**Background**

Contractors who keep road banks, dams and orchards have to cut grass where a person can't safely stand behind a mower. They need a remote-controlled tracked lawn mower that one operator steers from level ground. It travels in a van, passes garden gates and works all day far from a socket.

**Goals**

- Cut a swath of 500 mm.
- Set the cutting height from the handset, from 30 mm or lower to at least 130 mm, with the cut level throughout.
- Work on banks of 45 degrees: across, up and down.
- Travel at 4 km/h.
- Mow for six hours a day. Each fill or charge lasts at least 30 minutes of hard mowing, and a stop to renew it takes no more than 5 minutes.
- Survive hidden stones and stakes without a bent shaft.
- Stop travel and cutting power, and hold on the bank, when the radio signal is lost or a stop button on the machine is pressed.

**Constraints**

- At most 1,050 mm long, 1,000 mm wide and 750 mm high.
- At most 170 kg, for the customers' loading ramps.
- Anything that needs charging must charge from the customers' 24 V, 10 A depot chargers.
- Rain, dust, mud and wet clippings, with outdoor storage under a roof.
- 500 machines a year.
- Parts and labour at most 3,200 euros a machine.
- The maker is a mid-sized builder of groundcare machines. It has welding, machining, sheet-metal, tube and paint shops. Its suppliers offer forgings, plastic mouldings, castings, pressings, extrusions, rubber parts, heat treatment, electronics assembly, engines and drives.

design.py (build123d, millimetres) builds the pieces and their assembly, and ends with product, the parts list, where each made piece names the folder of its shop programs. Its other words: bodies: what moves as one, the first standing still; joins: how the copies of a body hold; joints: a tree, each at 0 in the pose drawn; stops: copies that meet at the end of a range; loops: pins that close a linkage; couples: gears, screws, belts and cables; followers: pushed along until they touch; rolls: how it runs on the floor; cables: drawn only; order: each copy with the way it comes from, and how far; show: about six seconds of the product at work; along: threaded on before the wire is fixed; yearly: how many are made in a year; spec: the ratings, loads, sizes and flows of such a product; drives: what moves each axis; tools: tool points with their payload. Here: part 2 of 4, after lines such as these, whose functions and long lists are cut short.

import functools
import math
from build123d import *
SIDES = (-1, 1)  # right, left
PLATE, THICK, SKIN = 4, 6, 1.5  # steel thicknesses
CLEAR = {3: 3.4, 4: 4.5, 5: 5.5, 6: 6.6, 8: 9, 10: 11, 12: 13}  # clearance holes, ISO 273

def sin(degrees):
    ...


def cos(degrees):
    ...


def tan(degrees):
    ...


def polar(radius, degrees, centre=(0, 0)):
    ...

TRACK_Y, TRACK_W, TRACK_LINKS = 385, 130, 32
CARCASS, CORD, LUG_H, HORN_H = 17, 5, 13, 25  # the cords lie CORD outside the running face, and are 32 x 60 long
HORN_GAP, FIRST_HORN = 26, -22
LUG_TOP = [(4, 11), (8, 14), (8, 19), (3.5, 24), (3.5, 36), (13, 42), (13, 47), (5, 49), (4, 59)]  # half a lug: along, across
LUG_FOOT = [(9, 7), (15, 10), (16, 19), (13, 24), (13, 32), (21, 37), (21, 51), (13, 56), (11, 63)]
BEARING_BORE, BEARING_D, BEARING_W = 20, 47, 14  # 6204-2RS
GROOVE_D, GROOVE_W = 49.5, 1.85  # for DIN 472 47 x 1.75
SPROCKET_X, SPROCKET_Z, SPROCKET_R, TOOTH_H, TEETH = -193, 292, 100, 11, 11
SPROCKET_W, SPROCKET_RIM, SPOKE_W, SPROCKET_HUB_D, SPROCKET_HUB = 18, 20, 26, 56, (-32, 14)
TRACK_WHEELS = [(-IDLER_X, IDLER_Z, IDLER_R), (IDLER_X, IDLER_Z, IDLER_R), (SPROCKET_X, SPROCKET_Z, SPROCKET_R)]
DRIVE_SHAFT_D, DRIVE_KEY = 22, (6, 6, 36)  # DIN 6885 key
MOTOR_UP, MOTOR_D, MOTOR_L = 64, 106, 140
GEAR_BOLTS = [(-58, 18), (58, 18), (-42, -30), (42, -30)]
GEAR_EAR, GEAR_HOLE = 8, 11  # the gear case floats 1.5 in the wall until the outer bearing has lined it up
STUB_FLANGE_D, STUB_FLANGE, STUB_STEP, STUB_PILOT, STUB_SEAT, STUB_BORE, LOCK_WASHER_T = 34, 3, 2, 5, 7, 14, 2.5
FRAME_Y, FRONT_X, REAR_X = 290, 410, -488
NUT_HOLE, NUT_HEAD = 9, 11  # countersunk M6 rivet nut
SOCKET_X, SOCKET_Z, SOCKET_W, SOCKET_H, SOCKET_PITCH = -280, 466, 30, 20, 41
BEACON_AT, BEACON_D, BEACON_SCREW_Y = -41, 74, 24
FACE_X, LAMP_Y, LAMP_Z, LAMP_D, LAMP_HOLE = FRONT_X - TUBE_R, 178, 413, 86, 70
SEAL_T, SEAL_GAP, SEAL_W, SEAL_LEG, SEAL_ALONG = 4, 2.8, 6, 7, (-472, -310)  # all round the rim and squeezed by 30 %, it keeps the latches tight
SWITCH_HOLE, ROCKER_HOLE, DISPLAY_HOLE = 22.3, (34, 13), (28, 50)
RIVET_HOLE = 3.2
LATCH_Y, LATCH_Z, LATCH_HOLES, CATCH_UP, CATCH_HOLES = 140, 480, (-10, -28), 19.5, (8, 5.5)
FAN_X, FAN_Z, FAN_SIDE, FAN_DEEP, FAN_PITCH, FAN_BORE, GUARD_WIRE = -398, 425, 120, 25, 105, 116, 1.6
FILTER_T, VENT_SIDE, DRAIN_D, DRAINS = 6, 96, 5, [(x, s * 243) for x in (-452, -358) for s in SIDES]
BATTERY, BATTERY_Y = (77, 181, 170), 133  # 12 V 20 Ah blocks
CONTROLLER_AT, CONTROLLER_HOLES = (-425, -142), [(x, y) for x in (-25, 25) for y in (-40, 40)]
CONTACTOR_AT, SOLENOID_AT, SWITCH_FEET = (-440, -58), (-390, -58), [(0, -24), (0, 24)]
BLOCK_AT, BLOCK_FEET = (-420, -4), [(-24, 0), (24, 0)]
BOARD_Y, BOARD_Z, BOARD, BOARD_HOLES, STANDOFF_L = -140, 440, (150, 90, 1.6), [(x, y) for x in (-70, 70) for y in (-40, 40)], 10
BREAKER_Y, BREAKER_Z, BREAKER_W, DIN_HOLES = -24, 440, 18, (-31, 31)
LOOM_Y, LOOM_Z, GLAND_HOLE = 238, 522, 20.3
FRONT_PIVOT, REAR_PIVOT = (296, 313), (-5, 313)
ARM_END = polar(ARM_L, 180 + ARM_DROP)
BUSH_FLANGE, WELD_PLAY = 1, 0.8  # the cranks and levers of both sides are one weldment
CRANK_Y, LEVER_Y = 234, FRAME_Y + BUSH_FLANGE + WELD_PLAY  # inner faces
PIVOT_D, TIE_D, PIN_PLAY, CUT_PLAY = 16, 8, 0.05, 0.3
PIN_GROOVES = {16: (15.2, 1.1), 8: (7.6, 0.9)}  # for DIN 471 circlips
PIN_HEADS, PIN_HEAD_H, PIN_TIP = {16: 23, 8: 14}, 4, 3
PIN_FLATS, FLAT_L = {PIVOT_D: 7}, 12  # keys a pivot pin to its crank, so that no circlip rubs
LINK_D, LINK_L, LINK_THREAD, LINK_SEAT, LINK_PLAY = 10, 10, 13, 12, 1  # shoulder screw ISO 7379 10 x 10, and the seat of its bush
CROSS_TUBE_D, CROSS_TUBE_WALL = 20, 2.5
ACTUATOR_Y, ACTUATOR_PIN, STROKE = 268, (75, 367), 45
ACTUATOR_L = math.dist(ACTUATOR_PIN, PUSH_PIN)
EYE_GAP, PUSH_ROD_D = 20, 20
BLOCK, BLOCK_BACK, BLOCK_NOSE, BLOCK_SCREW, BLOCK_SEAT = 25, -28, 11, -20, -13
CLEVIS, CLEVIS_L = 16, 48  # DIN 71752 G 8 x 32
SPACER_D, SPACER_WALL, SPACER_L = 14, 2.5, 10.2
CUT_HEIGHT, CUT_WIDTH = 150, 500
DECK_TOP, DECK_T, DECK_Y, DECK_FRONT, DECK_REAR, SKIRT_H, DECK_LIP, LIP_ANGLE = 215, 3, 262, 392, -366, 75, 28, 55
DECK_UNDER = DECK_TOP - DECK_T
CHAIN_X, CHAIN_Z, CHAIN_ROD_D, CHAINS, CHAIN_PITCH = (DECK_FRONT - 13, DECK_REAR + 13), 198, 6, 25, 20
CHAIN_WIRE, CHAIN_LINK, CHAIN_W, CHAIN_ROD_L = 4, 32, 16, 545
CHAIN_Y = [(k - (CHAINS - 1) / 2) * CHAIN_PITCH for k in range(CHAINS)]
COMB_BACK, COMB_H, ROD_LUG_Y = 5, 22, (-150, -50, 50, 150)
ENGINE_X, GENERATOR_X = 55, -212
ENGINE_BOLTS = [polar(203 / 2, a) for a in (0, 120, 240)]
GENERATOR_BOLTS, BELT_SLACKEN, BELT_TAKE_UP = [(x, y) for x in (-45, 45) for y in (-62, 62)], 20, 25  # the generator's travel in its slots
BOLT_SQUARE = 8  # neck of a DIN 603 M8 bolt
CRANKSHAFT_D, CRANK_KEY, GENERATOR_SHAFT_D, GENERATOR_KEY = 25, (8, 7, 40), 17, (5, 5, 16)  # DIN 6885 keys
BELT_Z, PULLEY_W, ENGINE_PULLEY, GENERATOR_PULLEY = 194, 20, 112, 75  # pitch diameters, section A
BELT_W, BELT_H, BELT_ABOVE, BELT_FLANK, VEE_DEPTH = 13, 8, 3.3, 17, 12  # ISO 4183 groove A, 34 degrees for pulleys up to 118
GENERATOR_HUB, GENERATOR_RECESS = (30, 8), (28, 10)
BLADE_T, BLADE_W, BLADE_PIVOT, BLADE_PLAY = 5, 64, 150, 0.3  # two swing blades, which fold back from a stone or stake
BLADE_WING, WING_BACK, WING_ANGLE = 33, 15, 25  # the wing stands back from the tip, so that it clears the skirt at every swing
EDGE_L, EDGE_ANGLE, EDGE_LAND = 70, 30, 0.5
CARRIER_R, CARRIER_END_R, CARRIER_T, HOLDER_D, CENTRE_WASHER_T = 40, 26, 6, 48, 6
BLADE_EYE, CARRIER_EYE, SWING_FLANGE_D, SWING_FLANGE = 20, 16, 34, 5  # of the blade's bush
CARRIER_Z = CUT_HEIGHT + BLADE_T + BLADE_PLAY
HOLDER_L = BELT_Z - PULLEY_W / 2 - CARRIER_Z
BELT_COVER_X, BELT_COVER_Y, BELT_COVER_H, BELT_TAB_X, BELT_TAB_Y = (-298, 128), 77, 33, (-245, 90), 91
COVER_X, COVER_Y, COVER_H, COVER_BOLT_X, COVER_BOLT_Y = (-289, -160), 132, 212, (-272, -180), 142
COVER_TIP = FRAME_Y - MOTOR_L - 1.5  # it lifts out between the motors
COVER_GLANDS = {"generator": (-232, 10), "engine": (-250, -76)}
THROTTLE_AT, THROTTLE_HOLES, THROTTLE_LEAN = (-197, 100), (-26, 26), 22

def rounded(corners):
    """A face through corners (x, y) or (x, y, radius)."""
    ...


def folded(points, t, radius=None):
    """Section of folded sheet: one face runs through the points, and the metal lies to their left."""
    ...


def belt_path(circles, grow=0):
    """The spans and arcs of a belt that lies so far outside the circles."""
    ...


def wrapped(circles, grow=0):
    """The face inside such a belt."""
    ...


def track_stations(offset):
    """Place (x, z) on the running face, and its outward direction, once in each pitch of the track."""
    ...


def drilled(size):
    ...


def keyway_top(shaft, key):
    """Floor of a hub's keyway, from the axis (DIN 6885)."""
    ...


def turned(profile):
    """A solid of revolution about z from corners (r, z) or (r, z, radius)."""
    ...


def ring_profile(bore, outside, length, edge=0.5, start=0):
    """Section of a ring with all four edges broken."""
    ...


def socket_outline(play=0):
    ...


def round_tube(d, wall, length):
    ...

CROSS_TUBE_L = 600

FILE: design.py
def make_lever_tube():
    return round_tube(CROSS_TUBE_D, CROSS_TUBE_WALL, CROSS_TUBE_L)


def make_lever_spacer():
    return round_tube(SPACER_D, SPACER_WALL, SPACER_L)


def make_rod_block():
    """Lengthens the actuator's rod to the lever pin, which is its origin."""
    with BuildPart() as block:
        with BuildSketch(Plane.YZ.offset(BLOCK_BACK)):
            Rectangle(BLOCK, BLOCK)
        extrude(amount=BLOCK_NOSE - BLOCK_BACK)
        with BuildSketch():
            Polygon((BLOCK_BACK, 0), (BLOCK_SEAT + PUSH_ROD_D / 2 / tan(59), 0), (BLOCK_SEAT, PUSH_ROD_D / 2), (BLOCK_BACK, PUSH_ROD_D / 2), align=None)
        revolve(axis=Axis.X, mode=Mode.SUBTRACT)
        with BuildSketch(Plane.XZ):
            Circle(TIE_D / 2 + 0.1)
            with Locations((BLOCK_SCREW, 0)):
                Circle(3.1)
        extrude(amount=BLOCK, both=True, mode=Mode.SUBTRACT)
    return block.part


PINS = {  # diameter, and grip from the head to the circlip
    "front pivot pin": (PIVOT_D, LEVER_Y + THICK - CRANK_Y + WELD_PLAY),
    "rear pivot pin": (PIVOT_D, FRAME_Y + BUSH_FLANGE + 0.1 - CRANK_Y + 0.2),
    "tie pin": (TIE_D, CLEVIS + 0.2),
}


def pin_profile(name):
    """Outside without the groove, from the tip to the top of the head; z = 0 under the head."""
    d, grip = PINS[name]
    shank, head, tip = (d - PIN_PLAY) / 2, PIN_HEADS[d] / 2, -grip - PIN_GROOVES[d][1] - PIN_TIP
    return [(shank - 1, tip), (shank, tip + 1), (shank, 0), (head, 0), (head, PIN_HEAD_H - 0.5), (head - 0.5, PIN_HEAD_H)]


def pin(name):
    d, grip = PINS[name]
    profile, (root, slot) = pin_profile(name), PIN_GROOVES[d]
    groove = [(profile[1][0], -grip - slot), (root / 2, -grip - slot), (root / 2, -grip), (profile[1][0], -grip)]
    with BuildPart() as piece:
        add(turned([(0, profile[0][1]), *profile[:2], *groove, *profile[2:], (0, PIN_HEAD_H)]))
        if d in PIN_FLATS:
            with Locations((0, PIN_FLATS[d], profile[0][1])):
                Box(d, d, FLAT_L, align=(Align.CENTER, Align.MIN, Align.MIN), mode=Mode.SUBTRACT)
    return piece.part


def make_front_pivot_pin():
    return pin("front pivot pin")


def make_rear_pivot_pin():
    return pin("rear pivot pin")


def make_tie_pin():
    return pin("tie pin")


# Deck

BELT_TAB_BOLTS = [(x, s * BELT_TAB_Y) for x in BELT_TAB_X for s in SIDES]
COVER_BOLTS = [(x, s * COVER_BOLT_Y) for x in COVER_BOLT_X for s in SIDES]
DECK_NUTS = [*[Location((x, y, -DECK_T), (180, 0, 0)) for x, y in BELT_TAB_BOLTS], *[Location(at) for at in COVER_BOLTS]]  # rivet nuts of the two covers


def make_deck():
    """z = 0 is its top."""
    setback = 2 * DECK_T * tan(LIP_ANGLE / 2)
    front, rear = (DECK_FRONT + setback, 0), (DECK_REAR - setback, 0)
    with BuildPart() as deck:
        with BuildSketch(Plane.YZ.offset(DECK_REAR)):
            add(folded([(DECK_Y, -SKIRT_H), (DECK_Y, 0), (-DECK_Y, 0), (-DECK_Y, -SKIRT_H)], DECK_T))
        extrude(amount=DECK_FRONT - DECK_REAR)
        with BuildSketch(Plane.XZ):
            add(folded([polar(DECK_LIP, -LIP_ANGLE, front), front, rear, polar(DECK_LIP, LIP_ANGLE - 180, rear)], DECK_T))
        extrude(amount=DECK_Y - 3 * DECK_T, both=True)
        with BuildSketch(Plane.XZ):
            with Locations(*[(x, CHAIN_Z - DECK_TOP) for x in CHAIN_X]):
                Circle(drilled(6))
        extrude(amount=DECK_Y, both=True, mode=Mode.SUBTRACT)
        with BuildSketch():
            with Locations((ENGINE_X, 0)):
                Circle(32.5)
                with Locations(*ENGINE_BOLTS):
                    Circle(drilled(8))
            with Locations((GENERATOR_X + (BELT_SLACKEN - BELT_TAKE_UP) / 2, 0)):  # slots, to tension the belt; they keep the bolts' square necks from turning
                SlotCenterToCenter(BELT_SLACKEN + BELT_TAKE_UP, 40)
                with Locations(*GENERATOR_BOLTS):
                    Rectangle(BELT_SLACKEN + BELT_TAKE_UP + BOLT_SQUARE, BOLT_SQUARE + 0.5)
        extrude(amount=-DECK_T, mode=Mode.SUBTRACT)
        with Locations(*DECK_NUTS):
            CounterSinkHole(NUT_HOLE / 2, NUT_HEAD / 2, depth=DECK_T, counter_sink_angle=90)
    return deck.part


def make_deck_hanger():
    foot = DECK_TOP - FRONT_PIVOT[1] - ARM_END[1]
    with BuildPart() as hanger:
        with BuildSketch():
            add(wrapped([(0, 0, 14), (0, foot - 10, 30)]))
            with Locations((0, foot)):
                Rectangle(80, 80, align=(Align.CENTER, Align.MAX), mode=Mode.SUBTRACT)
            Circle(LINK_SEAT / 2, mode=Mode.SUBTRACT)
        extrude(amount=THICK)
    return hanger.part


def make_chain_comb():
    """Hangs under the deck, and keeps the chains at their pitch."""
    with BuildPart() as comb:
        with BuildSketch():
            Rectangle(CHAINS * CHAIN_PITCH, COMB_H, align=(Align.CENTER, Align.MAX))
            with Locations(*[(y, -COMB_H) for y in CHAIN_Y]):
                Rectangle(CHAIN_WIRE + 2, 2 * 16, mode=Mode.SUBTRACT)
        extrude(amount=DECK_T / 2, both=True)
    return comb.part


def make_rod_lug():
    """Carries a chain rod between the skirts. Its origin is on the rod; the comb closes its slot."""
    top = DECK_UNDER - CHAIN_Z
    with BuildPart() as lug:
        with BuildSketch():
            add(rounded([(-COMB_BACK, -9), (9, -9, 6), (9, top), (-COMB_BACK, top)]))
            with Locations((-COMB_BACK, 0)):
                SlotCenterToCenter(2 * COMB_BACK, CLEAR[CHAIN_ROD_D], mode=Mode.SUBTRACT)
        extrude(amount=DECK_T / 2, both=True)
    return lug.part


def vee(pitch):
    """Corners of a pulley's groove, from the lower rim."""
    rim = pitch / 2 + BELT_ABOVE
    floor = BELT_W / 2 - VEE_DEPTH * tan(BELT_FLANK)
    return [(rim, -BELT_W / 2), (rim - VEE_DEPTH, -floor), (rim - VEE_DEPTH, floor), (rim, BELT_W / 2)]


def pulley(pitch, shaft, key, hub=None, recess=None):
    rim, half = pitch / 2 + BELT_ABOVE, PULLEY_W / 2
    top = [(hub[0] / 2, half), (hub[0] / 2, half + hub[1])] if hub else []
    upper, lower = half + (hub[1] if hub else 0), -half + (recess[1] if recess else 0)
    under = [(recess[0] / 2, lower), (recess[0] / 2, -half)] if recess else []
    with BuildPart() as piece:
        add(turned([(shaft / 2, lower), *under, (rim - 0.5, -half), (rim, 0.5 - half), *vee(pitch), (rim, half - 0.5), (rim - 0.5, half), *top, (shaft / 2 + 0.5, upper), (shaft / 2, upper - 0.5)]))
        Box(keyway_top(shaft, key), key[0], 3 * PULLEY_W, align=(Align.MIN, Align.CENTER, Align.CENTER), mode=Mode.SUBTRACT)
    return piece.part


def make_engine_pulley():
    return pulley(ENGINE_PULLEY, CRANKSHAFT_D, CRANK_KEY)


def make_generator_pulley():
    return pulley(GENERATOR_PULLEY, GENERATOR_SHAFT_D, GENERATOR_KEY, GENERATOR_HUB, GENERATOR_RECESS)


HOLDER_SPIGOT = HOLDER_D - 4


def holder_profile():
    """Outside, from the spigot in the carrier to the end under the pulley."""
    return [(HOLDER_SPIGOT / 2 - 0.5, 0), (HOLDER_SPIGOT / 2, 0.5), (HOLDER_SPIGOT / 2, CARRIER_T), (HOLDER_D / 2, CARRIER_T), (HOLDER_D / 2, HOLDER_L - 0.5), (HOLDER_D / 2 - 0.5, HOLDER_L)]


def make_blade_hub():
    with BuildPart() as hub:
        add(turned([(CRANKSHAFT_D / 2, 0), *holder_profile(), (CRANKSHAFT_D / 2 + 0.5, HOLDER_L), (CRANKSHAFT_D / 2, HOLDER_L - 0.5)]))
        Box(keyway_top(CRANKSHAFT_D, CRANK_KEY), CRANK_KEY[0], HOLDER_L, align=(Align.MIN, Align.CENTER, Align.MIN), mode=Mode.SUBTRACT)
    return hub.part


CARRIER_EYES = [(s * BLADE_PIVOT, 0) for s in SIDES]


def make_blade_carrier():
    """Its eyes are reamed with the hub's bore after welding; then it is balanced on a cone to 50 g mm."""
    with BuildPart() as carrier:
        with BuildSketch():
            add(wrapped([(-BLADE_PIVOT, 0, CARRIER_END_R), (0, 0, CARRIER_R), (BLADE_PIVOT, 0, CARRIER_END_R), (0, 0, CARRIER_R)]))
            Circle(HOLDER_SPIGOT / 2 + 0.15, mode=Mode.SUBTRACT)
            with Locations(*CARRIER_EYES):
                Circle(CARRIER_EYE / 2, mode=Mode.SUBTRACT)
        extrude(amount=CARRIER_T)
    return carrier.part


BLADE_TIP = round(math.sqrt((CUT_WIDTH / 2) ** 2 - (BLADE_W / 2) ** 2)) - BLADE_PIVOT


def blade_blank():
    """A blade before its edge is ground. Its origin is its eye; it cuts toward -y, and its wing lifts the clippings."""
    half, radius = BLADE_W / 2, 2 * BLADE_T
    fold = (half + (radius + BLADE_T) * tan(WING_ANGLE / 2), 0)
    with BuildPart() as blade:
        with BuildSketch():
            Circle(half)
            Rectangle(BLADE_TIP, BLADE_W, align=(Align.MIN, Align.CENTER))
            Circle(BLADE_EYE / 2, mode=Mode.SUBTRACT)
        extrude(amount=BLADE_T)
        with BuildSketch(Plane.YZ.offset(BLADE_TIP - WING_BACK)):
            add(folded([(half - 5, 0), fold, polar(28, WING_ANGLE, fold)], BLADE_T, radius))
        extrude(amount=-BLADE_WING)
    return blade.part


def make_blade():
    """Blades are paired within 0.3 g, and changed in pairs."""
    with BuildPart() as blade:
        add(blade_blank())
        with BuildSketch(Plane.YZ.offset(BLADE_TIP)):
            Polygon((-BLADE_W / 2, EDGE_LAND), (-BLADE_W / 2 + (BLADE_T - EDGE_LAND) / tan(EDGE_ANGLE), BLADE_T), (-BLADE_W / 2, BLADE_T), align=None)
        extrude(amount=-EDGE_L, mode=Mode.SUBTRACT)
    return blade.part


SWING_GRIP, SWING_BORE, SINK_D = CARRIER_Z - CUT_HEIGHT, 10.5, 22.4  # seat of an ISO 10642 M10 head


def swing_profile():
    """Outside, from the spigot's end to the flange; the blade lies on z = 0."""
    spigot, journal, end = (CARRIER_EYE - PIN_PLAY) / 2, BLADE_EYE / 2 - 0.1, SWING_GRIP + CARRIER_T - 0.5
    return [(spigot - 0.5, end), (spigot, end - 0.5), (spigot, SWING_GRIP), (journal, SWING_GRIP), (journal, 0), (SWING_FLANGE_D / 2, 0),
            (SWING_FLANGE_D / 2, 2 - SWING_FLANGE), (SWING_FLANGE_D / 2 - 2, -SWING_FLANGE)]


def make_blade_bush():
    """Its spigot takes the blade's pull into the carrier, so the screw only clamps."""
    outside, bore = swing_profile(), SWING_BORE / 2
    return turned([(bore, outside[0][1]), *outside, (SINK_D / 2, -SWING_FLANGE), (bore, SINK_D / 2 - bore - SWING_FLANGE)])


def make_belt_cover():
    """z = 0 lies against the deck's underside."""
    (rear, front), low, half = BELT_COVER_X, -BELT_COVER_H, BELT_COVER_Y
    with BuildPart() as cover:
        with BuildSketch(Plane.XZ):
            add(folded([(rear, -1), (rear, low), (front, low), (front, -1)], SKIN))
        extrude(amount=half - 3 * SKIN, both=True)
        with BuildSketch(Plane.YZ.offset(rear + 2 * SKIN)):
            add(folded([(-half, -2 * SKIN), (-half, low), (half, low), (half, -2 * SKIN)], SKIN))
        extrude(amount=front - rear - 4 * SKIN)
        for x in BELT_TAB_X:
            with BuildSketch(Plane.YZ.offset(x)):
                add(folded([(-BELT_TAB_Y - 10, -SKIN), (-half, -SKIN), (-half, low), (half, low), (half, -SKIN), (BELT_TAB_Y + 10, -SKIN)], SKIN))
            extrude(amount=20, both=True)
        with Locations(*BELT_TAB_BOLTS):
            Hole(drilled(6), SKIN)
        with Locations((ENGINE_X, 0, low + SKIN)):
            Hole(HOLDER_D / 2 + 3, SKIN)
    return cover.part


def make_generator_cover():
    with BuildPart() as cover:
        with BuildSketch(Plane.YZ.offset(COVER_X[0])):
            add(folded([(COVER_TIP, SKIN), (COVER_Y, SKIN), (COVER_Y, COVER_H), (-COVER_Y, COVER_H), (-COVER_Y, SKIN), (-COVER_TIP, SKIN)], SKIN))
        extrude(amount=COVER_X[1] - COVER_X[0])
        with Locations(*[(x, y, SKIN) for x, y in COVER_BOLTS]):
            Hole(drilled(6), SKIN)
        with Locations(*[(THROTTLE_AT[0] + x, THROTTLE_AT[1], COVER_H) for x in THROTTLE_HOLES]):
            Hole(drilled(4), SKIN)
        with Locations(*[(*at, COVER_H) for at in COVER_GLANDS.values()]):
            Hole(GLAND_HOLE / 2, SKIN)
    return cover.part


# Standard parts

HEXAGONS = {3: (5.5, 2, 2.4, 4), 4: (7, 2.8, 3.2, 5), 6: (10, 4, 5.2, 7), 8: (13, 5.3, 6.8, 9.2), 10: (16, 6.4, 8.4, 11.9), 12: (18, 7.5, 10.8, 14.4)}  # flats; head, nut, lock nut
PITCHES = {3: 0.5, 4: 0.7, 6: 1, 8: 1.25, 10: 1.5, 12: 1.75, 20: 1.5, 22: 1.5, 24: 1.5, LAMP_HOLE: 2}
ON_TOP, UNDER = (Align.CENTER, Align.CENTER, Align.MIN), (Align.CENTER, Align.CENTER, Align.MAX)


def hexagon(flats, height):
    corner = flats / 2 / cos(30)
    with BuildPart() as prism:
        with BuildSketch():
            RegularPolygon(corner, 6)
        extrude(amount=height)
        add(turned([(0, 0), (corner + 0.1, 0), (corner + 0.1, height - 0.06 * flats), (flats / 2 - 0.1, height), (0, height)]), mode=Mode.INTERSECT)
    return prism.part


def shank(d, length):
    return [(0, -length), (0.4 * d, -length), (d / 2, 0.1 * d - length), (d / 2, 0)]


@functools.cache
def hex_bolt(d, length, flange=0):
    with BuildPart() as bolt:
        add(hexagon(HEXAGONS[d][0], d if flange else HEXAGONS[d][1]))
        add(turned([*shank(d, length), *([(flange / 2, 0), (flange / 2, 0.15 * d), (0.7 * d, 0.33 * d)] if flange else []), (0, 0.33 * d)]))
    return bolt.part


@functools.cache
def socket_screw(d, length, button=False):
    top = 0.55 * d if button else d
    head = [(0.875 * d, 0), (0.875 * d, 0.1 * d), (0.66 * d, 0.4 * d), (0.38 * d, top)] if button else [(HEXAGONS[d][0] / 2, 0), (HEXAGONS[d][0] / 2, 0.9 * d), (HEXAGONS[d][0] / 2 - 0.1 * d, d)]
    with BuildPart() as screw:
        add(turned([*shank(d, length), *head, (0, top)]))
        with BuildSketch(Plane.XY.offset(top)):
            RegularPolygon((4 if button else {6: 5, 8: 6}[d]) / 2, 6, major_radius=False)
        extrude(amount=-0.55 * top, mode=Mode.SUBTRACT)
    return screw.part


@functools.cache
def pan_screw(d, length):
    head, top = {3: (2.8, 2.4), 4: (4, 3.1)}[d]
    with BuildPart() as screw:
        add(turned([*shank(d, length), (head, 0), (head, 0.45 * top), (0.6 * head, top), (0, top)]))
        with BuildSketch(Plane.XY.offset(top)):
            Rectangle(d, 0.2 * d)
            Rectangle(0.2 * d, d)
        extrude(amount=-top / 2, mode=Mode.SUBTRACT)
    return screw.part


@functools.cache
def nut(d, lock=False):
    flats, _, height, tall = HEXAGONS[d]
    with BuildPart() as piece:
        add(hexagon(flats, height))
        if lock:
            add(turned([(0, height), (0.47 * flats, height), (0.4 * flats, tall), (0, tall)]))
        Cylinder(d / 2, tall, align=ON_TOP, mode=Mode.SUBTRACT)
    return piece.part


def make_flange_nut():
    """DIN 6923, M8."""
    with BuildPart() as piece:
        add(hexagon(13, 8))
        add(turned([(0, 0), (9, 0), (9, 1.2), (5.6, 2.6), (0, 2.6)]))
        Cylinder(4, 8, align=ON_TOP, mode=Mode.SUBTRACT)
    return piece.part


def make_carriage_bolt():
    """DIN 603, M8 x 30."""
    with BuildPart() as bolt:
        add(turned([*shank(8, 30), (10, 0), (10, 0.8), (5, 4.5, 8), (0, 4.5)]))
        Box(BOLT_SQUARE, BOLT_SQUARE, 5, align=UNDER)
    return bolt.part


def make_blade_bolt():
    """ISO 10642, M10 x 30; z = 0 is the top of its head."""
    with BuildPart() as bolt:
        add(turned([*shank(10, 30)[:3], (5, 5 - SINK_D / 2), (SINK_D / 2, 0), (0, 0)]))
        with BuildSketch():
            RegularPolygon(3, 6, major_radius=False)
        extrude(amount=-4, mode=Mode.SUBTRACT)
    return bolt.part


BLADE_NUT_H = 11.4


def make_blade_nut():
    """DIN 6927, M10; its flange spans the carrier's eye."""
    with BuildPart() as piece:
        add(hexagon(15, 9))
        add(turned([(0, 0), (10.9, 0), (10.9, 1.5), (7, 3), (7, 9), (6, BLADE_NUT_H), (0, BLADE_NUT_H)]))
        Cylinder(5, BLADE_NUT_H, align=ON_TOP, mode=Mode.SUBTRACT)
    return piece.part


def washer(bore, outside, thick):
    return round_tube(outside, (outside - bore) / 2, thick)


def threaded_rod(d, length):
    return turned([*shank(d, length), (0, 0)])


def rivet(d, grip):
    return turned([(0, -grip - 0.6 * d), (0.55 * d, -grip - 0.42 * d), (0.87 * d, -grip), (d / 2, -grip), (d / 2, 0), (0.87 * d, 0), (0.55 * d, 0.42 * d), (0, 0.6 * d)])


def parallel_key(size):
    """It lies along z; x = 0 is its underside."""
    with BuildPart() as key:
        with BuildSketch(Plane.YZ):
            SlotOverall(size[2], size[0] - 0.03, rotation=90)  # h9
        extrude(amount=size[1])
    return key.part


def key_floor(shaft, key):
    """Floor of a shaft's keyway, from the axis (DIN 6885)."""
    return shaft / 2 - {5: 3, 6: 3.5, 8: 4}[key[0]]


def circlip(inside, outside, thick, lugs_at, gap):
    with BuildPart() as ring:
        with BuildSketch():
            Circle(outside / 2)
            Circle(inside / 2, mode=Mode.SUBTRACT)
            with Locations(*[(side * (gap / 2 + 1.8), -lugs_at) for side in SIDES]):
                Circle(1.8)
                Circle(0.8, mode=Mode.SUBTRACT)
            Rectangle(gap, outside, align=(Align.CENTER, Align.MAX), mode=Mode.SUBTRACT)
        extrude(amount=thick)
    return ring.part


def make_bore_circlip():
    return circlip(GROOVE_D - 8.8, GROOVE_D, 1.75, 19.8, 7.3)


def pin_circlip(d):
    root, slot = PIN_GROOVES[d]
    return circlip(root, root + 4, slot - 0.1, root / 2 + 1.4, 2.5)


def make_rivet_nut():
    return turned([(3.2, 0), (NUT_HEAD / 2, 0), (NUT_HOLE / 2, -1), (NUT_HOLE / 2, -14), (3, -14), (3, -7), (3.2, -7)])


def flanged_bush(shaft, seat, flange, length):
    """It is sold 0.06 over its seat; what turns beside it shuts its flange in."""
    bore, outside = shaft / 2 + 0.03, seat / 2 + 0.03
    return turned([(bore, BUSH_FLANGE), (flange / 2, BUSH_FLANGE), (flange / 2, 0), (outside, 0), (outside, 0.8 - length), (outside - 0.4, -length), (bore, -length)])


def make_inner_ring():
    return washer(BEARING_BORE, 28.6, BEARING_W)


def make_outer_ring():
    return turned(ring_profile(28.7, BEARING_D, BEARING_W, 0.3))


def make_lid_bolt():
    with BuildPart() as bolt:
        add(turned([*shank(6, 13), (4, 0), (4, 3), (7.5, 3), (7.5, 4.5), (0, 4.5)]))
        with Locations((0, 0, 4.5)):
            add(hexagon(10, 4))
    return bolt.part


LEVER_BOLT_L = 70


def shoulder_screw(d, length, thread_l):
    """ISO 7379: it is tightened on its shoulder, so the joints on it stay free."""
    shoulder, (radius, head, key) = (d - 0.03) / 2, {8: (6.5, 5.5, 4), 10: (8, 7, 5)}[d]
    with BuildPart() as bolt:
        add(turned([*[(r, z - length) for r, z in shank(d - 2, thread_l)], (shoulder, -length), (shoulder, 0), (radius, 0), (radius, head - 0.5), (radius - 0.5, head), (0, head)]))
        with BuildSketch(Plane.XY.offset(head)):
            RegularPolygon(key / 2, 6, major_radius=False)
        extrude(amount=-0.6 * head, mode=Mode.SUBTRACT)
    return bolt.part


def make_standoff():
    with BuildPart() as standoff:
        add(hexagon(5.5, STANDOFF_L))
        Cylinder(1.5, STANDOFF_L, align=ON_TOP, mode=Mode.SUBTRACT)
    return standoff.part


def make_clevis():
    with BuildPart() as clevis:
        with BuildSketch(Plane.XZ):
            add(rounded([(-10, -CLEVIS / 2, 5), (38, -CLEVIS / 2), (38, CLEVIS / 2), (-10, CLEVIS / 2, 5)]))
            Circle(TIE_D / 2 + 0.03, mode=Mode.SUBTRACT)
        extrude(amount=CLEVIS / 2, both=True)
        with BuildSketch(Plane.YZ.offset(38)):
            Circle(7)
        extrude(amount=CLEVIS_L - 38)
        Box(2 * (CLEVIS_L - CLEVIS), CLEVIS / 2, CLEVIS, mode=Mode.SUBTRACT)
        with BuildSketch(Plane.YZ.offset(CLEVIS_L)):
            Circle(4)
        extrude(amount=-CLEVIS, mode=Mode.SUBTRACT)
    return clevis.part


def wire_loop(plane, length, width, wire):
    """A closed link on that plane, long along its x; the sizes are those of its middle line."""
    with BuildPart() as loop:
        path = Wire(belt_path([((width - length) / 2, 0, width / 2), ((length - width) / 2, 0, width / 2)])).moved(plane.location)
        with BuildSketch(Plane(path @ 0, z_dir=path % 0)):
            Circle(wire / 2)
        sweep(path=path)
    return loop.part


def make_chain():
    """Two links that hang from the origin."""
    with BuildPart() as chain:
        for k, across in enumerate(((0, 1, 0), (1, 0, 0))):
            middle = Plane((0, 0, -CHAIN_LINK / 2 - k * (CHAIN_LINK + 0.3)), x_dir=(0, 0, 1), z_dir=across)
            add(wire_loop(middle, CHAIN_LINK + CHAIN_WIRE, CHAIN_W - CHAIN_WIRE, CHAIN_WIRE))
    return chain.part


GLAND_L, GLAND_NECK = 24, 8


def make_gland():
    """EN 62444, M20 x 1.5, with its sealing ring."""
    with BuildPart() as gland:
        add(hexagon(24, 5))
        add(turned([(0, -GLAND_NECK), (10, -GLAND_NECK), (10, 9), (11.5, 9), (11.5, GLAND_L, 4), (0, GLAND_L)]))
        with Locations((0, 0, 9)):
            add(hexagon(23.5, 8))
        Cylinder(6.5, 2 * GLAND_L, mode=Mode.SUBTRACT)
    return gland.part


def ring_nut(d, flats):
    with BuildPart() as ring:
        add(hexagon(flats, 5))
        Cylinder(d / 2, 5, align=ON_TOP, mode=Mode.SUBTRACT)
    return ring.part


OUTLET_NECK, OUTLET_COLLAR, PLUG_AXIS, PLUG_L = 12, (3, 10), 20, 26
CODINGS = {"Motor": 0, "Generator": 40, "Engine": 80}  # angle of the key, so that no plug fits another kind's socket


def outlet(coding):
    """A sealed panel socket; z = 0 lies on the wall."""
    flange, end = OUTLET_COLLAR
    with BuildPart() as socket:
        add(turned([(0, -OUTLET_NECK), (11, -OUTLET_NECK), (11, 0), (15, 0), (15, flange), (12, flange), (12, end), (9.5, end), (9, end - 0.5), (9, 0), (0, 0)]))
        with PolarLocations(9, 1, coding):
            Box(3, 2, end - 1, align=ON_TOP)
    return socket.part


def angled_plug(coding):
    """Its lead leaves along y, and its ring screws on the socket's collar."""
    flange, end = OUTLET_COLLAR
    with BuildPart() as plug:
        add(turned([(0, 1), (8.4, 1), (8.9, 1.5), (8.9, end), (12, end), (12, flange + 0.5), (14.5, flange + 0.5), (14.5, end + 2), (11, end + 3), (11, PLUG_AXIS + 10, 4), (0, PLUG_AXIS + 10)]))
        with BuildSketch(Plane.XZ):
            with Locations((0, PLUG_AXIS)):
                Circle(8)
        extrude(amount=-PLUG_L)
        with PolarLocations(8.1, 1, coding):
            Box(1.7, 2.3, end - 0.5, align=ON_TOP, mode=Mode.SUBTRACT)
    return plug.part


def edge_seal(start, end):
    """It runs along x; z = 0 lies on the edge that it is clipped to."""
    with BuildPart() as seal:
        with BuildSketch(Plane.YZ.offset(start)):
            add(rounded([(-SEAL_W / 2, -SEAL_LEG), (SEAL_W / 2, -SEAL_LEG), (SEAL_W / 2, SEAL_T, 1.5), (-SEAL_W / 2, SEAL_T, 1.5)]))
            Rectangle(SKIN, SEAL_LEG, align=(Align.CENTER, Align.MAX), mode=Mode.SUBTRACT)
        extrude(amount=end - start)
    return seal.part


CONDUIT_D, CLIP_DROP = 11, 9


def make_cable_clip():
    with BuildPart() as clip:
        Box(20, 20, 2, align=UNDER)
        with BuildSketch(Plane.YZ):
            with Locations((0, -CLIP_DROP)):
                Circle(CLIP_DROP - 1)
                Circle(CLIP_DROP - 2.5, mode=Mode.SUBTRACT)
        extrude(amount=3, both=True)
    return clip.part

BRANCH_DROP = 28


def make_branch_connector():
    """The loom runs through it along x; a lead plugs into its socket below."""
    with BuildPart() as branch:
        with BuildSketch(Plane.YZ):
            RectangleRounded(2 * CLIP_DROP, 2 * CLIP_DROP, 3, align=(Align.CENTER, Align.MAX))
        extrude(amount=15, both=True)
        Cylinder(7, BRANCH_DROP, align=UNDER)
        with Locations(Plane((0, 0, -CLIP_DROP), z_dir=(1, 0, 0))):
            Cylinder(CONDUIT_D / 2 + 1, 30, mode=Mode.SUBTRACT)
    return branch.part


# Units as sold


def track_lug():
    """One lug on the tread: x along the track, y across it, z outward."""
    with BuildPart() as lug:
        for height, half in (-2, LUG_FOOT), (LUG_H, LUG_TOP):
            with BuildSketch(Plane.XY.offset(CARCASS + height)):
                Polygon(*half, *[(-x, y) for x, y in half[::-1]], align=None)
        loft(ruled=True)
    return lug.part


def track_horn():
    with BuildPart() as horn:
        for height, length, inner, outer in (4, 25, 0, 22), (-HORN_H, 11, 4, 14):
            with BuildSketch(Plane.XY.offset(height)):
                with Locations((0, HORN_GAP / 2 + (inner + outer) / 2)):
                    Rectangle(length, outer - inner)
        loft(ruled=True)
    return horn.part


def track_bump():
    with BuildPart() as bump:
        with BuildSketch(Plane.XY.offset(CARCASS - 2)):
            with Locations((0, 29)):
                RegularPolygon(8, 6, rotation=30)
        extrude(amount=6, taper=30)
    return bump.part


def track_places(offset):
    return [Location(Plane((x, z, 0), x_dir=(sin(a), -cos(a), 0), z_dir=(cos(a), sin(a), 0))) for x, z, a in track_stations(offset)]


def make_track():
    """Drawn in the side view, as it lies on its wheels. The sprocket's teeth enter pockets between the steel cores."""
    lug, horn, bump = track_lug(), track_horn(), track_bump()
    with BuildPart() as track:
        with BuildSketch():
            add(wrapped(TRACK_WHEELS, CARCASS))
            add(wrapped(TRACK_WHEELS), mode=Mode.SUBTRACT)
        extrude(amount=TRACK_W / 2, both=True)
        for end in 0, -1:  # the carcass thins toward its edges
            edge = track.faces().sort_by(Axis.Z)[end]
            chamfer(edge.inner_wires()[0].edges(), 9, 27, reference=edge)
        with Locations(*track_places(0.5)):
            Box(32, SPROCKET_W + 2, 2 * (TOOTH_H + 1.5), mode=Mode.SUBTRACT)
        add([place * Rot(0, 0, turn) * part for offset, parts in ((0, (lug, horn)), (0.5, (bump,))) for place in track_places(offset) for part in parts for turn in (0, 180)])
    return track.part


SHAFT_ROOT, SHAFT_SHOULDER, SHAFT_END = 30, TRACK_Y - FRAME_Y + SPROCKET_HUB[0], TRACK_Y - FRAME_Y + SPROCKET_HUB[1] - STUB_PILOT - 1
DRIVE_KEY_Z = (SHAFT_SHOULDER + SHAFT_END) / 2


def make_gear_case():
    """Its origin is on the output's axis, in the face that lies on the side wall."""
    with BuildPart() as case:
        extrude(wrapped([(0, 0, 36), (0, MOTOR_UP, MOTOR_D / 2 + 2)]), amount=25)
        extrude(wrapped([(0, 0, 32), (0, 50, 26)]), amount=54)
        fillet(case.faces().sort_by(Axis.Z)[-1].edges(), 5)
        with BuildSketch():
            for x, y in GEAR_BOLTS:
                add(wrapped([(x, y, 11), (0, y / 2, 25)]))
            with Locations(*GEAR_BOLTS):
                Circle(4, mode=Mode.SUBTRACT)
        extrude(amount=GEAR_EAR)
        Cylinder(24, SHAFT_SHOULDER - 3, align=ON_TOP)
        with Locations((0, 0, SHAFT_ROOT - 0.1)):
            Cylinder(15.05, 60, align=ON_TOP, mode=Mode.SUBTRACT)
        with Locations((0, MOTOR_UP, 25)):
            with PolarLocations(46, 4, 20, 140 * 4 / 3):  # the cover's screws
                Cylinder(4, 3, align=ON_TOP)
        with BuildSketch(Plane.XY.offset(28)):
            with Locations((0, MOTOR_UP)):
                with PolarLocations(46, 4, 20, 140 * 4 / 3):
                    RegularPolygon(2.3, 6)
        extrude(amount=-2, mode=Mode.SUBTRACT)
        with BuildSketch(Plane.XY.offset(54)):  # boss of the lay shaft, and its rib
            with Locations((0, 50)):
                Circle(15)
                Rectangle(5, 30, align=(Align.CENTER, Align.MAX))
        extrude(amount=2)
    return case.part


MOTOR_GLAND_Y, MOTOR_GLAND_R = FRAME_Y - MOTOR_L + 32, MOTOR_D / 2 + 12


def make_drive_motor():
    """Brushless motor, with its brake under the end cap. Its lead leaves along y."""
    radius = MOTOR_D / 2
    with BuildPart() as motor:
        add(turned([(0, 0), (radius, 0), (radius, -12), (radius - 2, -12), (radius - 2, 22 - MOTOR_L), (radius, 22 - MOTOR_L), (radius, -MOTOR_L, 5), (0, -MOTOR_L)]))
        with BuildSketch(Plane.XZ):
            with Locations((0, MOTOR_GLAND_Y - FRAME_Y)):
                RegularPolygon(10, 6)
        extrude(amount=-MOTOR_GLAND_R)
    return motor.part


def keyed_shaft(collar, root, shoulder, d, end, key, key_z, screw, depth):
    """A motor's shaft from root to end along z: its collar runs in the motor; the end has a keyway and a tapped hole."""
    way = math.copysign(1, end - root)
    with BuildPart() as shaft:
        add(turned([(0, root), (collar / 2, root), (collar / 2, shoulder), (d / 2 - 0.01, shoulder), (d / 2 - 0.01, end - way * 0.7), (d / 2 - 0.7, end),
                    (screw / 2, end), (screw / 2, end - way * depth), (0, end - way * depth)]))
        with Locations((key_floor(d, key), 0, key_z)):
            add(parallel_key(key), mode=Mode.SUBTRACT)
    return shaft.part


def make_drive_shaft():
    return keyed_shaft(30, SHAFT_ROOT, SHAFT_SHOULDER, DRIVE_SHAFT_D, SHAFT_END, DRIVE_KEY, DRIVE_KEY_Z, 8, 24)


ACTUATOR_GEARS, ACTUATOR_BARREL, ACTUATOR_MOTOR_UP = (11, 35), 152, 38
ACTUATOR_GLAND = (3, 32)


def make_actuator_housing():
    """Its origin is the rear pin; it pushes along x."""
    gears = [(-20, -21, 8), (20, -21, 8), (20, 59, 17), (-20, 59, 17)]
    with BuildPart() as housing:
        with BuildSketch(Plane.YZ.offset(ACTUATOR_GEARS[0] + 1)):
            add(rounded(gears))
        extrude(amount=ACTUATOR_GEARS[1] - ACTUATOR_GEARS[0] - 1)
        with BuildSketch(Plane.YZ.offset(ACTUATOR_GEARS[1])):
            RectangleRounded(36, 36, 6)
        extrude(amount=21)
        with BuildSketch(Plane.YZ.offset(ACTUATOR_GEARS[0] + 8)):  # seam of the gears' cover
            add(rounded(gears))
            offset(amount=-0.8, mode=Mode.SUBTRACT)
        extrude(amount=1, mode=Mode.SUBTRACT)
        with BuildSketch(Plane.XZ.offset(18), Plane.XZ.offset(-18)):  # sunk panels
            with Locations((ACTUATOR_GEARS[1] + 11, 0)):
                RectangleRounded(14, 18, 2)
        extrude(amount=1, both=True, mode=Mode.SUBTRACT)
        with BuildSketch(Plane.YZ.offset(ACTUATOR_GEARS[0] + 1)):  # the lead's gland
            with Locations((0, ACTUATOR_GLAND[1])):
                RegularPolygon(7.5, 6)
        extrude(amount=ACTUATOR_GLAND[0] - ACTUATOR_GEARS[0] - 1)
        with BuildSketch(Plane.YZ.offset(ACTUATOR_GEARS[1])):  # the ribbed barrel
            RectangleRounded(33, 33, 7)
            with PolarLocations(16.5, 4):
                with GridLocations(0, 6, 1, 3):
                    Rectangle(2.4, 2, mode=Mode.SUBTRACT)
        extrude(amount=ACTUATOR_BARREL - ACTUATOR_GEARS[1])
        with BuildSketch(Plane.YZ.offset(ACTUATOR_BARREL)):
            RectangleRounded(35, 35, 7)
        extrude(amount=-8)
        with BuildSketch(Plane.XZ):
            add(rounded([(-8, -8, 7), (14, -8), (14, 8), (-8, 8, 7)]))
            Circle(3.05, mode=Mode.SUBTRACT)
        extrude(amount=EYE_GAP / 2 - 0.3, both=True)
        with BuildSketch(Plane.YZ.offset(ACTUATOR_BARREL)):
            Circle(PUSH_ROD_D / 2 + 0.03)
        extrude(amount=-52 - STROKE, mode=Mode.SUBTRACT)
    return housing.part


def make_actuator_motor():
    return turned([(0, 0), (19.5, 0), (19.5, 88), (18.8, 88), (18.8, 89), (19.5, 89), (19.5, 98, 3), (11, 98), (8, 107), (0, 107)])


def make_actuator_rod():
    with BuildPart() as rod:
        with BuildSketch(Plane.YZ.offset(ACTUATOR_BARREL - 52)):
            Circle(PUSH_ROD_D / 2 - 0.03)
        extrude(amount=ACTUATOR_L + BLOCK_SEAT - ACTUATOR_BARREL + 52)
        with BuildSketch(Plane.XZ):
            with Locations((ACTUATOR_L + BLOCK_SCREW, 0)):
                Circle(3.05)
        extrude(amount=PUSH_ROD_D, both=True, mode=Mode.SUBTRACT)
    return rod.part


ENGINE_FOOT, CASE_TOP, BORE_Z, SHROUD_TOP, RECOIL_TOP = 14, 168, 95, 245, 290
CRANK_SHOULDER, CRANK_END = BELT_Z + PULLEY_W / 2 - DECK_TOP, CARRIER_Z + 3 - DECK_TOP
CRANK_KEY_Z = (CRANK_SHOULDER + CRANK_END) / 2
DIPSTICK_AT, FILLER_AT, STARTER_AT, STARTER_R = (-56, -126), (-168, 85), (-45, 115), 31
CORD_AT, CORD_BEARING, CORD_RISE = (-92, -38, 256), 202, 40  # the cord is drawn up and back, through the opening behind the bridge


def make_engine_block():
    """Its origin is on the crankshaft, in the mounting face; the cylinder points forward."""
    with BuildPart() as block:
        with BuildSketch():
            Circle(74)
            for x, y in ENGINE_BOLTS:
                add(wrapped([(x, y, 13), (0, 0, 40)]))
            with Locations(*ENGINE_BOLTS):
                Circle(4, mode=Mode.SUBTRACT)
        extrude(amount=ENGINE_FOOT)
        Cylinder(32, 8, align=UNDER)
        add(turned([(0, ENGINE_FOOT), (74, ENGINE_FOOT), (74, 22), (100, 45, 10), (100, CASE_TOP), (0, CASE_TOP)]))
        with BuildSketch(Plane.YZ.offset(60)):
            with Locations((0, BORE_Z)):
                RectangleRounded(86, 86, 20)
        extrude(amount=170)
        with BuildSketch(*[Plane.YZ.offset(108 + 10 * k) for k in range(12)]):  # cooling fins
            with Locations((0, BORE_Z)):
                RectangleRounded(120, 112, 16)
        extrude(amount=3)
        with BuildSketch(Plane.XZ):  # ports to the carburettor and the silencer
            with Locations((185, BORE_Z)):
                Circle(17)
        extrude(amount=72, both=True)
        with BuildSketch(Plane.XY.offset(55)):  # starter motor and oil filler neck
            with Locations(STARTER_AT):
                Circle(STARTER_R)
            with Locations(DIPSTICK_AT):
                Circle(13)
                with Locations((9, 20)):
                    Rectangle(10, 44, rotation=-24)
        extrude(amount=CASE_TOP - 55)
        with Locations((0, 0, 50.1)):
            Cylinder(15.05, 60, align=UNDER, mode=Mode.SUBTRACT)
    return block.part


def make_engine_shroud():
    """Fan cowl, with the perforated cover of the cord starter."""
    with BuildPart() as shroud:
        for z, back, nose, width in (CASE_TOP, 100, 120, 50), (195, 122, 122, 60), (232, 128, 118, 64), (SHROUD_TOP, 122, 108, 58):
            with BuildSketch(Plane.XY.offset(z)):
                add(wrapped([(0, 0, back), (nose, 0, width)]))
        loft(ruled=True)
        add(turned([(0, SHROUD_TOP), (120, SHROUD_TOP), (104, RECOIL_TOP - 17, 30), (55, RECOIL_TOP), (0, RECOIL_TOP)]))
        with BuildSketch(Plane.XY.offset(RECOIL_TOP)):
            with Locations(*[Rot(0, 0, 12 * k + 6 * ring) * Pos(69 + 12 * ring, 0) for ring in range(4) for k in range(30)]):
                Circle(5)
        extrude(amount=SHROUD_TOP + 3 - RECOIL_TOP, mode=Mode.SUBTRACT)
        with Locations(Pos(CORD_AT) * Rot(0, 0, CORD_BEARING) * Rot(0, -CORD_RISE, 0)):  # the cord's outlet and handle
            Box(50, 16, 14, align=(Align.MIN, Align.CENTER, Align.CENTER))
            with Locations(Location((54, 0, 0), (90, 0, 0))):
                Cylinder(10, 70)
    return shroud.part


def make_fuel_tank():
    with BuildPart() as tank:
        with BuildSketch(Plane.XY.offset(CASE_TOP - 18)):
            add(rounded([(-205, -125, 35), (-130, -125, 12), (-130, 125, 12), (-205, 125, 35)]))
        extrude(amount=100)
        fillet(tank.faces().sort_by(Axis.Z)[-1].edges(), 10)
        with Locations((-100, 0, CASE_TOP - 10)):  # bracket
            Box(32, 30, 16, align=(Align.MAX, Align.CENTER, Align.CENTER))
        with Locations((*FILLER_AT, CASE_TOP + 82)):
            Cylinder(20, 8, align=ON_TOP)
            with Locations((0, 0, 8)):
                Cylinder(29, 16, align=ON_TOP)
                with PolarLocations(31, 10):
                    Cylinder(5, 16, align=ON_TOP, mode=Mode.SUBTRACT)
    return tank.part


def make_silencer():
    with BuildPart() as silencer:
        with Locations((155, -128, BORE_Z + 10)):
            Box(120, 112, 110)
        fillet(silencer.edges(), 12)
        with BuildSketch(Plane.XZ.offset(184)):  # slots of the heat guard
            with Locations((155, BORE_Z + 10)):
                with GridLocations(0, 14, 1, 6):
                    SlotOverall(84, 6)
        extrude(amount=-4, mode=Mode.SUBTRACT)
    return silencer.part


def make_air_cleaner():
    with BuildPart() as cleaner:
        with Locations((155, 128, BORE_Z + 10)):
            Box(130, 112, 120)
        fillet(cleaner.edges(), 16)
    return cleaner.part


def make_valve_cover():
    with BuildPart() as cover:
        with BuildSketch(Plane.YZ.offset(230)):
            with Locations((0, BORE_Z)):
                RectangleRounded(84, 84, 18)
        extrude(amount=24, taper=10)
    return cover.part


def make_dipstick():
    with BuildPart() as dipstick:
        Cylinder(15, 14, align=ON_TOP)
        with BuildSketch(Plane.XZ):
            add(rounded([(-19, 10, 3), (19, 10, 3), (19, 30, 7), (-19, 30, 7)]))
        extrude(amount=3, both=True)
    return dipstick.part


def make_crankshaft():
    return keyed_shaft(30, 50, CRANK_SHOULDER, CRANKSHAFT_D, CRANK_END, CRANK_KEY, CRANK_KEY_Z, 10, 30)


GENERATOR_FOOT, GENERATOR_H = 14, 135
GENERATOR_SHOULDER, GENERATOR_END = CRANK_SHOULDER + GENERATOR_HUB[1], BELT_Z - PULLEY_W / 2 + GENERATOR_RECESS[1] + 1 - DECK_TOP
GENERATOR_KEY_Z = (GENERATOR_SHOULDER + GENERATOR_END) / 2


def make_generator():
    with BuildPart() as generator:
        with BuildSketch():
            RectangleRounded(114, 148, 12)
            with Locations(*GENERATOR_BOLTS):
                Circle(6, mode=Mode.SUBTRACT)
        extrude(amount=GENERATOR_FOOT)
        add(turned([(0, GENERATOR_FOOT), (52, GENERATOR_FOOT), (52, 26), (60, 30), (60, GENERATOR_H, 8), (0, GENERATOR_H)]))
        with Locations((0, 0, GENERATOR_H)):
            with PolarLocations(38, 14):
                Box(20, 6, 8, mode=Mode.SUBTRACT)
        Cylinder(11.05, 40.1, align=ON_TOP, mode=Mode.SUBTRACT)
    return generator.part


def make_generator_shaft():
    return keyed_shaft(22, 40, GENERATOR_SHOULDER, GENERATOR_SHAFT_D, GENERATOR_END, GENERATOR_KEY, GENERATOR_KEY_Z, 8, 22)


def make_v_belt():
    pulleys = [(GENERATOR_X, 0, GENERATOR_PULLEY / 2), (ENGINE_X, 0, ENGINE_PULLEY / 2)]
    with BuildPart() as belt:
        with BuildSketch():
            add(wrapped(pulleys, BELT_ABOVE))
            add(wrapped(pulleys, BELT_ABOVE - BELT_H), mode=Mode.SUBTRACT)
        extrude(amount=BELT_W / 2, both=True)
        for end in 0, -1:
            flank = belt.faces().sort_by(Axis.Z)[end]
            chamfer(flank.inner_wires()[0].edges(), BELT_H - 0.01, BELT_H * tan(BELT_FLANK), reference=flank)
    return belt.part


THROTTLE_PIVOT = 12


def make_throttle_base():
    with BuildPart() as base:
        Box(68, 24, 6, align=ON_TOP)
        with BuildSketch(Plane.XZ):
            add(rounded([(-19, 0), (19, 0), (19, 22, 5), (-19, 22, 5)]))
        extrude(amount=6, both=True)
        with BuildSketch(Plane.XZ):  # the lever's room, whose ends are its stops
            with Locations((0, THROTTLE_PIVOT)):
                Circle(8)
                Polygon((-5 / cos(THROTTLE_LEAN), 0), (5 / cos(THROTTLE_LEAN), 0), (5 / cos(THROTTLE_LEAN) + 12 * tan(THROTTLE_LEAN), 12), (-5 / cos(THROTTLE_LEAN) - 12 * tan(THROTTLE_LEAN), 12), align=None)
                Circle(2.5, mode=Mode.SUBTRACT)
        extrude(amount=1.5, both=True, mode=Mode.SUBTRACT)
        with Locations(*[(x, 0, 6) for x in THROTTLE_HOLES]):
            Hole(2)
    return base.part


def make_throttle_lever():
    with BuildPart() as lever:
        with BuildSketch(Plane.XZ):
            Circle(7)
            Rectangle(10, 48, align=(Align.CENTER, Align.MIN))
            Circle(2.55, mode=Mode.SUBTRACT)
        extrude(amount=1.5, both=True)
    return lever.part


def make_throttle_knob():
    with BuildPart() as knob:
        with Locations((0, 0, 77)):
            Sphere(17)
        with Locations((0, 0, 48)):
            Cylinder(7, 16, align=ON_TOP)
    return knob.part


POLE_X, POLE_Y, POLE_H = 26, 72, 6


def make_battery():
    with BuildPart() as battery:
        with BuildSketch():
            RectangleRounded(*BATTERY[:2], 4)
        extrude(amount=BATTERY[2])
        with Locations(*[(-POLE_X, s * POLE_Y, BATTERY[2]) for s in SIDES]):
            Cylinder(7, POLE_H, align=ON_TOP)
        with Locations((0, 0, BATTERY[2])):  # a sunk carrying handle
            Box(44, 90, 18, align=UNDER, mode=Mode.SUBTRACT)
            Box(14, 90, 3, align=UNDER)
    return battery.part


POST_X, POST_H = 46, 7


def boxed_unit(size, holes, posts, fins=0):
    """An electrical unit that stands on z = 0, with tapped holes below and terminal posts on top."""
    with BuildPart() as unit:
        with BuildSketch():
            RectangleRounded(*size[:2], 4)
        extrude(amount=size[2])
        with Locations(*[(x, y, size[2]) for x, y in posts]):
            Cylinder(4.5, POST_H, align=ON_TOP)
        if fins:
            with Locations((0, 0, size[2])):
                with GridLocations(7, 0, fins, 1):
                    Box(4, size[1], 24, mode=Mode.SUBTRACT)
        if holes:
            with Locations(*holes):
                Cylinder(2, 10, align=ON_TOP, mode=Mode.SUBTRACT)
    return unit.part


CONTROLLER, CONTACTOR, TERMINAL_BLOCK, RECEIVER, AERIAL = (112, 96, 45), (44, 62, 52), (92, 36, 32), (42, 26, 14), (40, 20, 8)
BLOCK_PITCH, PLUS, MINUS, SWITCH_POST = 18, -9, 9, 16  # the distribution block's two rows of studs; the posts of contactor and solenoid
CURRENT_SENSOR, SENSOR_BORE = (20, 18, 6), 11  # lower than the stud, whose cable lug lies above it


def make_controller():
    return boxed_unit(CONTROLLER, CONTROLLER_HOLES, [(-POST_X, y) for y in (-12, 12, 36)], 10)


def make_contactor():
    """The starter's solenoid has the same case."""
    return boxed_unit(CONTACTOR, SWITCH_FEET, [(0, s * SWITCH_POST) for s in SIDES])


def make_terminal_block():
    return boxed_unit(TERMINAL_BLOCK, BLOCK_FEET, [(k * BLOCK_PITCH, y) for k in range(-2, 3) for y in (PLUS, MINUS)])


def make_current_sensor():
    """A ring round the foot of the distribution block's first minus stud, which carries the batteries' current alone."""
    with BuildPart() as sensor:
        with BuildSketch():
            RectangleRounded(*CURRENT_SENSOR[:2], 4)
            Circle(SENSOR_BORE / 2, mode=Mode.SUBTRACT)
        extrude(amount=CURRENT_SENSOR[2])
    return sensor.part


def make_receiver():
    return boxed_unit(RECEIVER, [], [(14, 0)])


def make_aerial():
    with BuildPart() as aerial:
        with BuildSketch():
            RectangleRounded(*AERIAL[:2], 4)
        extrude(amount=AERIAL[2])
    return aerial.part


def make_din_rail():
    with BuildPart() as rail:  # EN 60715, 35 x 7.5
        with BuildSketch(Plane.YZ):
            add(folded([(-17.5, 6.5), (-13.5, 6.5), (-13.5, 0), (13.5, 0), (13.5, 6.5), (17.5, 6.5)], 1, 0.5))
        extrude(amount=37, both=True)
        with Locations(*[(x, 0, 1) for x in DIN_HOLES]):
            Hole(drilled(4))
    return rail.part


def make_breaker(poles):
    with BuildPart() as breaker:
        with BuildSketch(Plane.YZ):
            half = [(17.5, 7.5), (17.5, 6.5), (15.5, 6.5), (15.5, 2), (40, 2), (40, 50), (22, 50), (22, 70), (6, 70), (8, 80)]
            add(rounded([*half, *[(-y, z) for y, z in half[::-1]]]))
        extrude(amount=poles * BREAKER_W / 2 - 0.1, both=True)
    return breaker.part


def make_fan_frame():
    with BuildPart() as frame:
        with BuildSketch(Plane.XY, Plane.XY.offset(FAN_DEEP - 4)):
            RectangleRounded(FAN_SIDE, FAN_SIDE, 6)
            with GridLocations(FAN_PITCH, FAN_PITCH, 2, 2):
                Circle(2.15, mode=Mode.SUBTRACT)
        extrude(amount=4)
        with GridLocations(FAN_PITCH, FAN_PITCH, 2, 2):
            Cylinder(4.5, FAN_DEEP, align=ON_TOP)
            Cylinder(2.15, FAN_DEEP, align=ON_TOP, mode=Mode.SUBTRACT)
        Cylinder(FAN_SIDE / 2 - 0.5, FAN_DEEP, align=ON_TOP)
        Cylinder(FAN_BORE / 2, FAN_DEEP, align=ON_TOP, mode=Mode.SUBTRACT)
        with BuildSketch(Plane.XY.offset(FAN_DEEP)):
            Circle(21)
            Rectangle(FAN_BORE + 1, 5)
            Rectangle(5, FAN_BORE + 1)
        extrude(amount=-3)
        add(turned([(0, 4.1), (7, 4.1), (7, 7), (5, 7), (5, FAN_DEEP - 1), (0, FAN_DEEP - 1)]))
    return frame.part


def make_fan_rotor():
    with BuildPart() as rotor:
        add(turned([(0, 2), (21, 2, 2), (21, FAN_DEEP - 4), (5.05, FAN_DEEP - 4), (5.05, 7.1), (7.1, 7.1), (7.1, 4), (0, 4)]))
        with PolarLocations(36, 7):
            with Locations(Location((0, 0, 11.5), (22, 0, 0))):
                Box(36, 34, 1.5)
    return rotor.part


def make_fan_guard():
    with BuildPart() as guard:
        with BuildSketch():
            for radius in range(56, 10, -9):
                Circle(radius + GUARD_WIRE / 2)
                Circle(radius - GUARD_WIRE / 2, mode=Mode.SUBTRACT)
            with PolarLocations(FAN_PITCH / 2 / cos(45), 4, 45):
                Circle(4.2)
                Rectangle(FAN_PITCH / 2 / cos(45) - 11, 2, align=(Align.MAX, Align.CENTER))
                Circle(drilled(4), mode=Mode.SUBTRACT)
        extrude(amount=GUARD_WIRE)
    return guard.part


def make_filter():
    """A louvred frame over a washable mat."""
    with BuildPart() as frame:
        with BuildSketch():
            RectangleRounded(FAN_SIDE, FAN_SIDE, 6)
            with GridLocations(FAN_PITCH, FAN_PITCH, 2, 2):
                Circle(drilled(4), mode=Mode.SUBTRACT)
        extrude(amount=FILTER_T)
        with BuildSketch(Plane.XY.offset(FILTER_T)):
            with GridLocations(0, 12, 1, 8):
                Rectangle(VENT_SIDE, 9)
        extrude(amount=-2, mode=Mode.SUBTRACT)
    return frame.part


SWITCH_NECK = [(0, -14), (11, -14), (11, 0)]  # IEC 60947-5-1, 22 mm


def make_stop_body():
    return turned([*SWITCH_NECK, (30, 0), (30, 1), (15, 1), (15, 10), (9.05, 10), (9.05, -4), (0, -4)])


def make_stop_head():
    return turned([(0, 1), (9, 1), (9, 15), (18, 15), (18.5, 25, 4), (0, 27)])


def make_selector_bezel():
    return turned([*SWITCH_NECK, (15, 0), (15, 10, 2), (0, 10)])


def make_selector_knob():
    with BuildPart() as knob:
        Cylinder(11, 3, align=ON_TOP)
        with BuildSketch(Plane.XY.offset(3)):
            SlotOverall(22, 8, rotation=-40)
        extrude(amount=12, taper=6)
    return knob.part


KEY_CAP_D, KEY_TOP = 40, 24


def make_key_switch():
    cap = turned([(0, 0), (KEY_CAP_D / 2 - 2, 0, 2), (KEY_CAP_D / 2 - 1, 18), (0, 18)])
    with BuildPart() as switch:
        add(turned([*SWITCH_NECK, (KEY_CAP_D / 2, 0), (KEY_CAP_D / 2 - 1, KEY_TOP, 2), (0, KEY_TOP)]))
        with Locations((-KEY_CAP_D - 2, 0, 3)):
            add(cap)
        with BuildSketch(Plane.XY.offset(21)):  # the cap's grip
            with Locations((-KEY_CAP_D - 2, 0)):
                SlotOverall(KEY_CAP_D - 6, 8)
        extrude(amount=5, taper=12)
        with Locations((-KEY_CAP_D / 2 - 1, 0, 12)):
            Box(10, 12, 2)
        with Locations((0, 0, KEY_TOP), (-KEY_CAP_D - 2, 0, 21)):
            with PolarLocations(KEY_CAP_D / 2 - 1, 16):
                Box(2.4, 2, 14, align=UNDER, mode=Mode.SUBTRACT)
    return switch.part


def make_key():
    with BuildPart() as key:
        with BuildSketch(Plane.XZ):
            add(rounded([(-4, 0), (4, 0), (4, 3), (9, 3, 2), (9, 16, 4), (-9, 16, 4), (-9, 3, 2), (-4, 3)]))
            with Locations((0, 11)):
                Circle(2.5, mode=Mode.SUBTRACT)
        extrude(amount=1, both=True)
    return key.part


def make_contact_block():
    """Screws on a switch's neck from below."""
    with BuildPart() as block:
        Cylinder(14.5, 12, align=UNDER)
        with Locations((0, 0, -12)):
            Box(28, 34, 28, align=UNDER)
        Cylinder(11, 14, align=UNDER, mode=Mode.SUBTRACT)
    return block.part


def snap_in(hole, rim, depth):
    """A bezel and its body, with a barb at each end behind the sheet."""
    with BuildPart() as unit:
        with BuildSketch():
            RectangleRounded(hole[0] + 2 * rim, hole[1] + 2 * rim, 1.5)
        extrude(amount=2.5)
        Box(hole[0] - 0.4, hole[1] - 0.4, depth, align=UNDER)
        with BuildSketch(Plane.XZ):
            Polygon((-hole[0] / 2 - 0.5, -SKIN), (1 - hole[0] / 2, -10), (hole[0] / 2 - 1, -10), (hole[0] / 2 + 0.5, -SKIN), align=None)
        extrude(amount=3, both=True)
    return unit.part


def make_rocker_body():
    return snap_in(ROCKER_HOLE, 2.5, 22)


def make_rocker():
    with BuildPart() as rocker:
        with BuildSketch(Plane.XZ):
            Polygon((-12, 2.5), (12, 2.5), (11, 9), (0, 4.5), (-12, 3.5), align=None)
        extrude(amount=5, both=True)
    return rocker.part


def make_display():
    with BuildPart() as display:
        add(snap_in(DISPLAY_HOLE, 3, 16))
        with Locations((0, 0, 2.5)):
            Box(DISPLAY_HOLE[0] - 10, DISPLAY_HOLE[1] - 10, 1, mode=Mode.SUBTRACT)
    return display.part


BEACON_BASE = 10


def make_beacon_base():
    with BuildPart() as base:
        Cylinder(BEACON_D / 2, BEACON_BASE, align=ON_TOP)
        with GridLocations(0, 2 * BEACON_SCREW_Y, 1, 2):
            Cylinder(2, BEACON_BASE, align=ON_TOP, mode=Mode.SUBTRACT)
    return base.part


def make_beacon_lens():
    radius = BEACON_D / 2
    with BuildPart() as lens:
        add(turned([(0, 0), (radius, 0), (radius, 12), (radius - 1.5, 13), (radius - 3, 31, 6), (0, 34)]))
        with PolarLocations(radius, 36):
            Box(2, 2.5, 10, align=ON_TOP, mode=Mode.SUBTRACT)
    return lens.part


LAMP_DEEP = 26


def make_lamp_body():
    return turned([(0, -LAMP_DEEP), (LAMP_HOLE / 2 - 8, -LAMP_DEEP), (LAMP_HOLE / 2, -14), (LAMP_HOLE / 2, 0), (LAMP_D / 2, 0), (LAMP_D / 2, 5, 2), (LAMP_HOLE / 2, 5), (LAMP_HOLE / 2, 2), (0, 2)])


def make_lamp_lens():
    return turned([(0, 2), (LAMP_HOLE / 2 - 0.1, 2), (LAMP_HOLE / 2 - 0.1, 5), (LAMP_HOLE / 4, 9, 40), (0, 9)])


def make_lamp_nut():
    with BuildPart() as ring:
        add(washer(LAMP_HOLE, LAMP_D - 4, 8))
        with PolarLocations(LAMP_D / 2, 12):
            Cylinder(4, 8, align=ON_TOP, mode=Mode.SUBTRACT)
    return ring.part


def make_charging_socket():
    with BuildPart() as socket:
        with BuildSketch():
            add(wrapped([(-SOCKET_PITCH / 2, 0, 6), (0, -2, 15), (SOCKET_PITCH / 2, 0, 6), (0, 2, 15)]))
            RectangleRounded(SOCKET_W + 2, SOCKET_H + 8, 3)
            with GridLocations(SOCKET_PITCH, 0, 2, 1):
                Circle(drilled(4), mode=Mode.SUBTRACT)
        extrude(amount=3)
        with BuildSketch():  # the flap over its pins
            RectangleRounded(SOCKET_W, SOCKET_H + 6, 3)
        extrude(amount=8)
        extrude(socket_outline(0.3), amount=-24, dir=(0, 0, 1))
    return socket.part


LATCH_PIVOT, BAIL_PIVOT, BAIL_WIRE, LATCH_OPEN = (0, 7), (-6, 4), 2.5, 100  # the bail pulls 3 past centre


def make_latch_base():
    with BuildPart() as base:
        with BuildSketch(Plane.XZ):
            add(rounded([(-4, 0), (4, 0), (4, 11, 3.5), (-4, 11, 3.5)]))
        extrude(amount=5.3, both=True)
        with Locations((-14.5, 0, 0)):
            Box(37, 10.6, 1, align=ON_TOP)
        with Locations(Location((LATCH_PIVOT[0], 0, LATCH_PIVOT[1]), (90, 0, 0))):
            Cylinder(1.5, 14)
        with Locations(*[(x, 0, 1) for x in LATCH_HOLES]):
            Hole(RIVET_HOLE / 2)
    return base.part
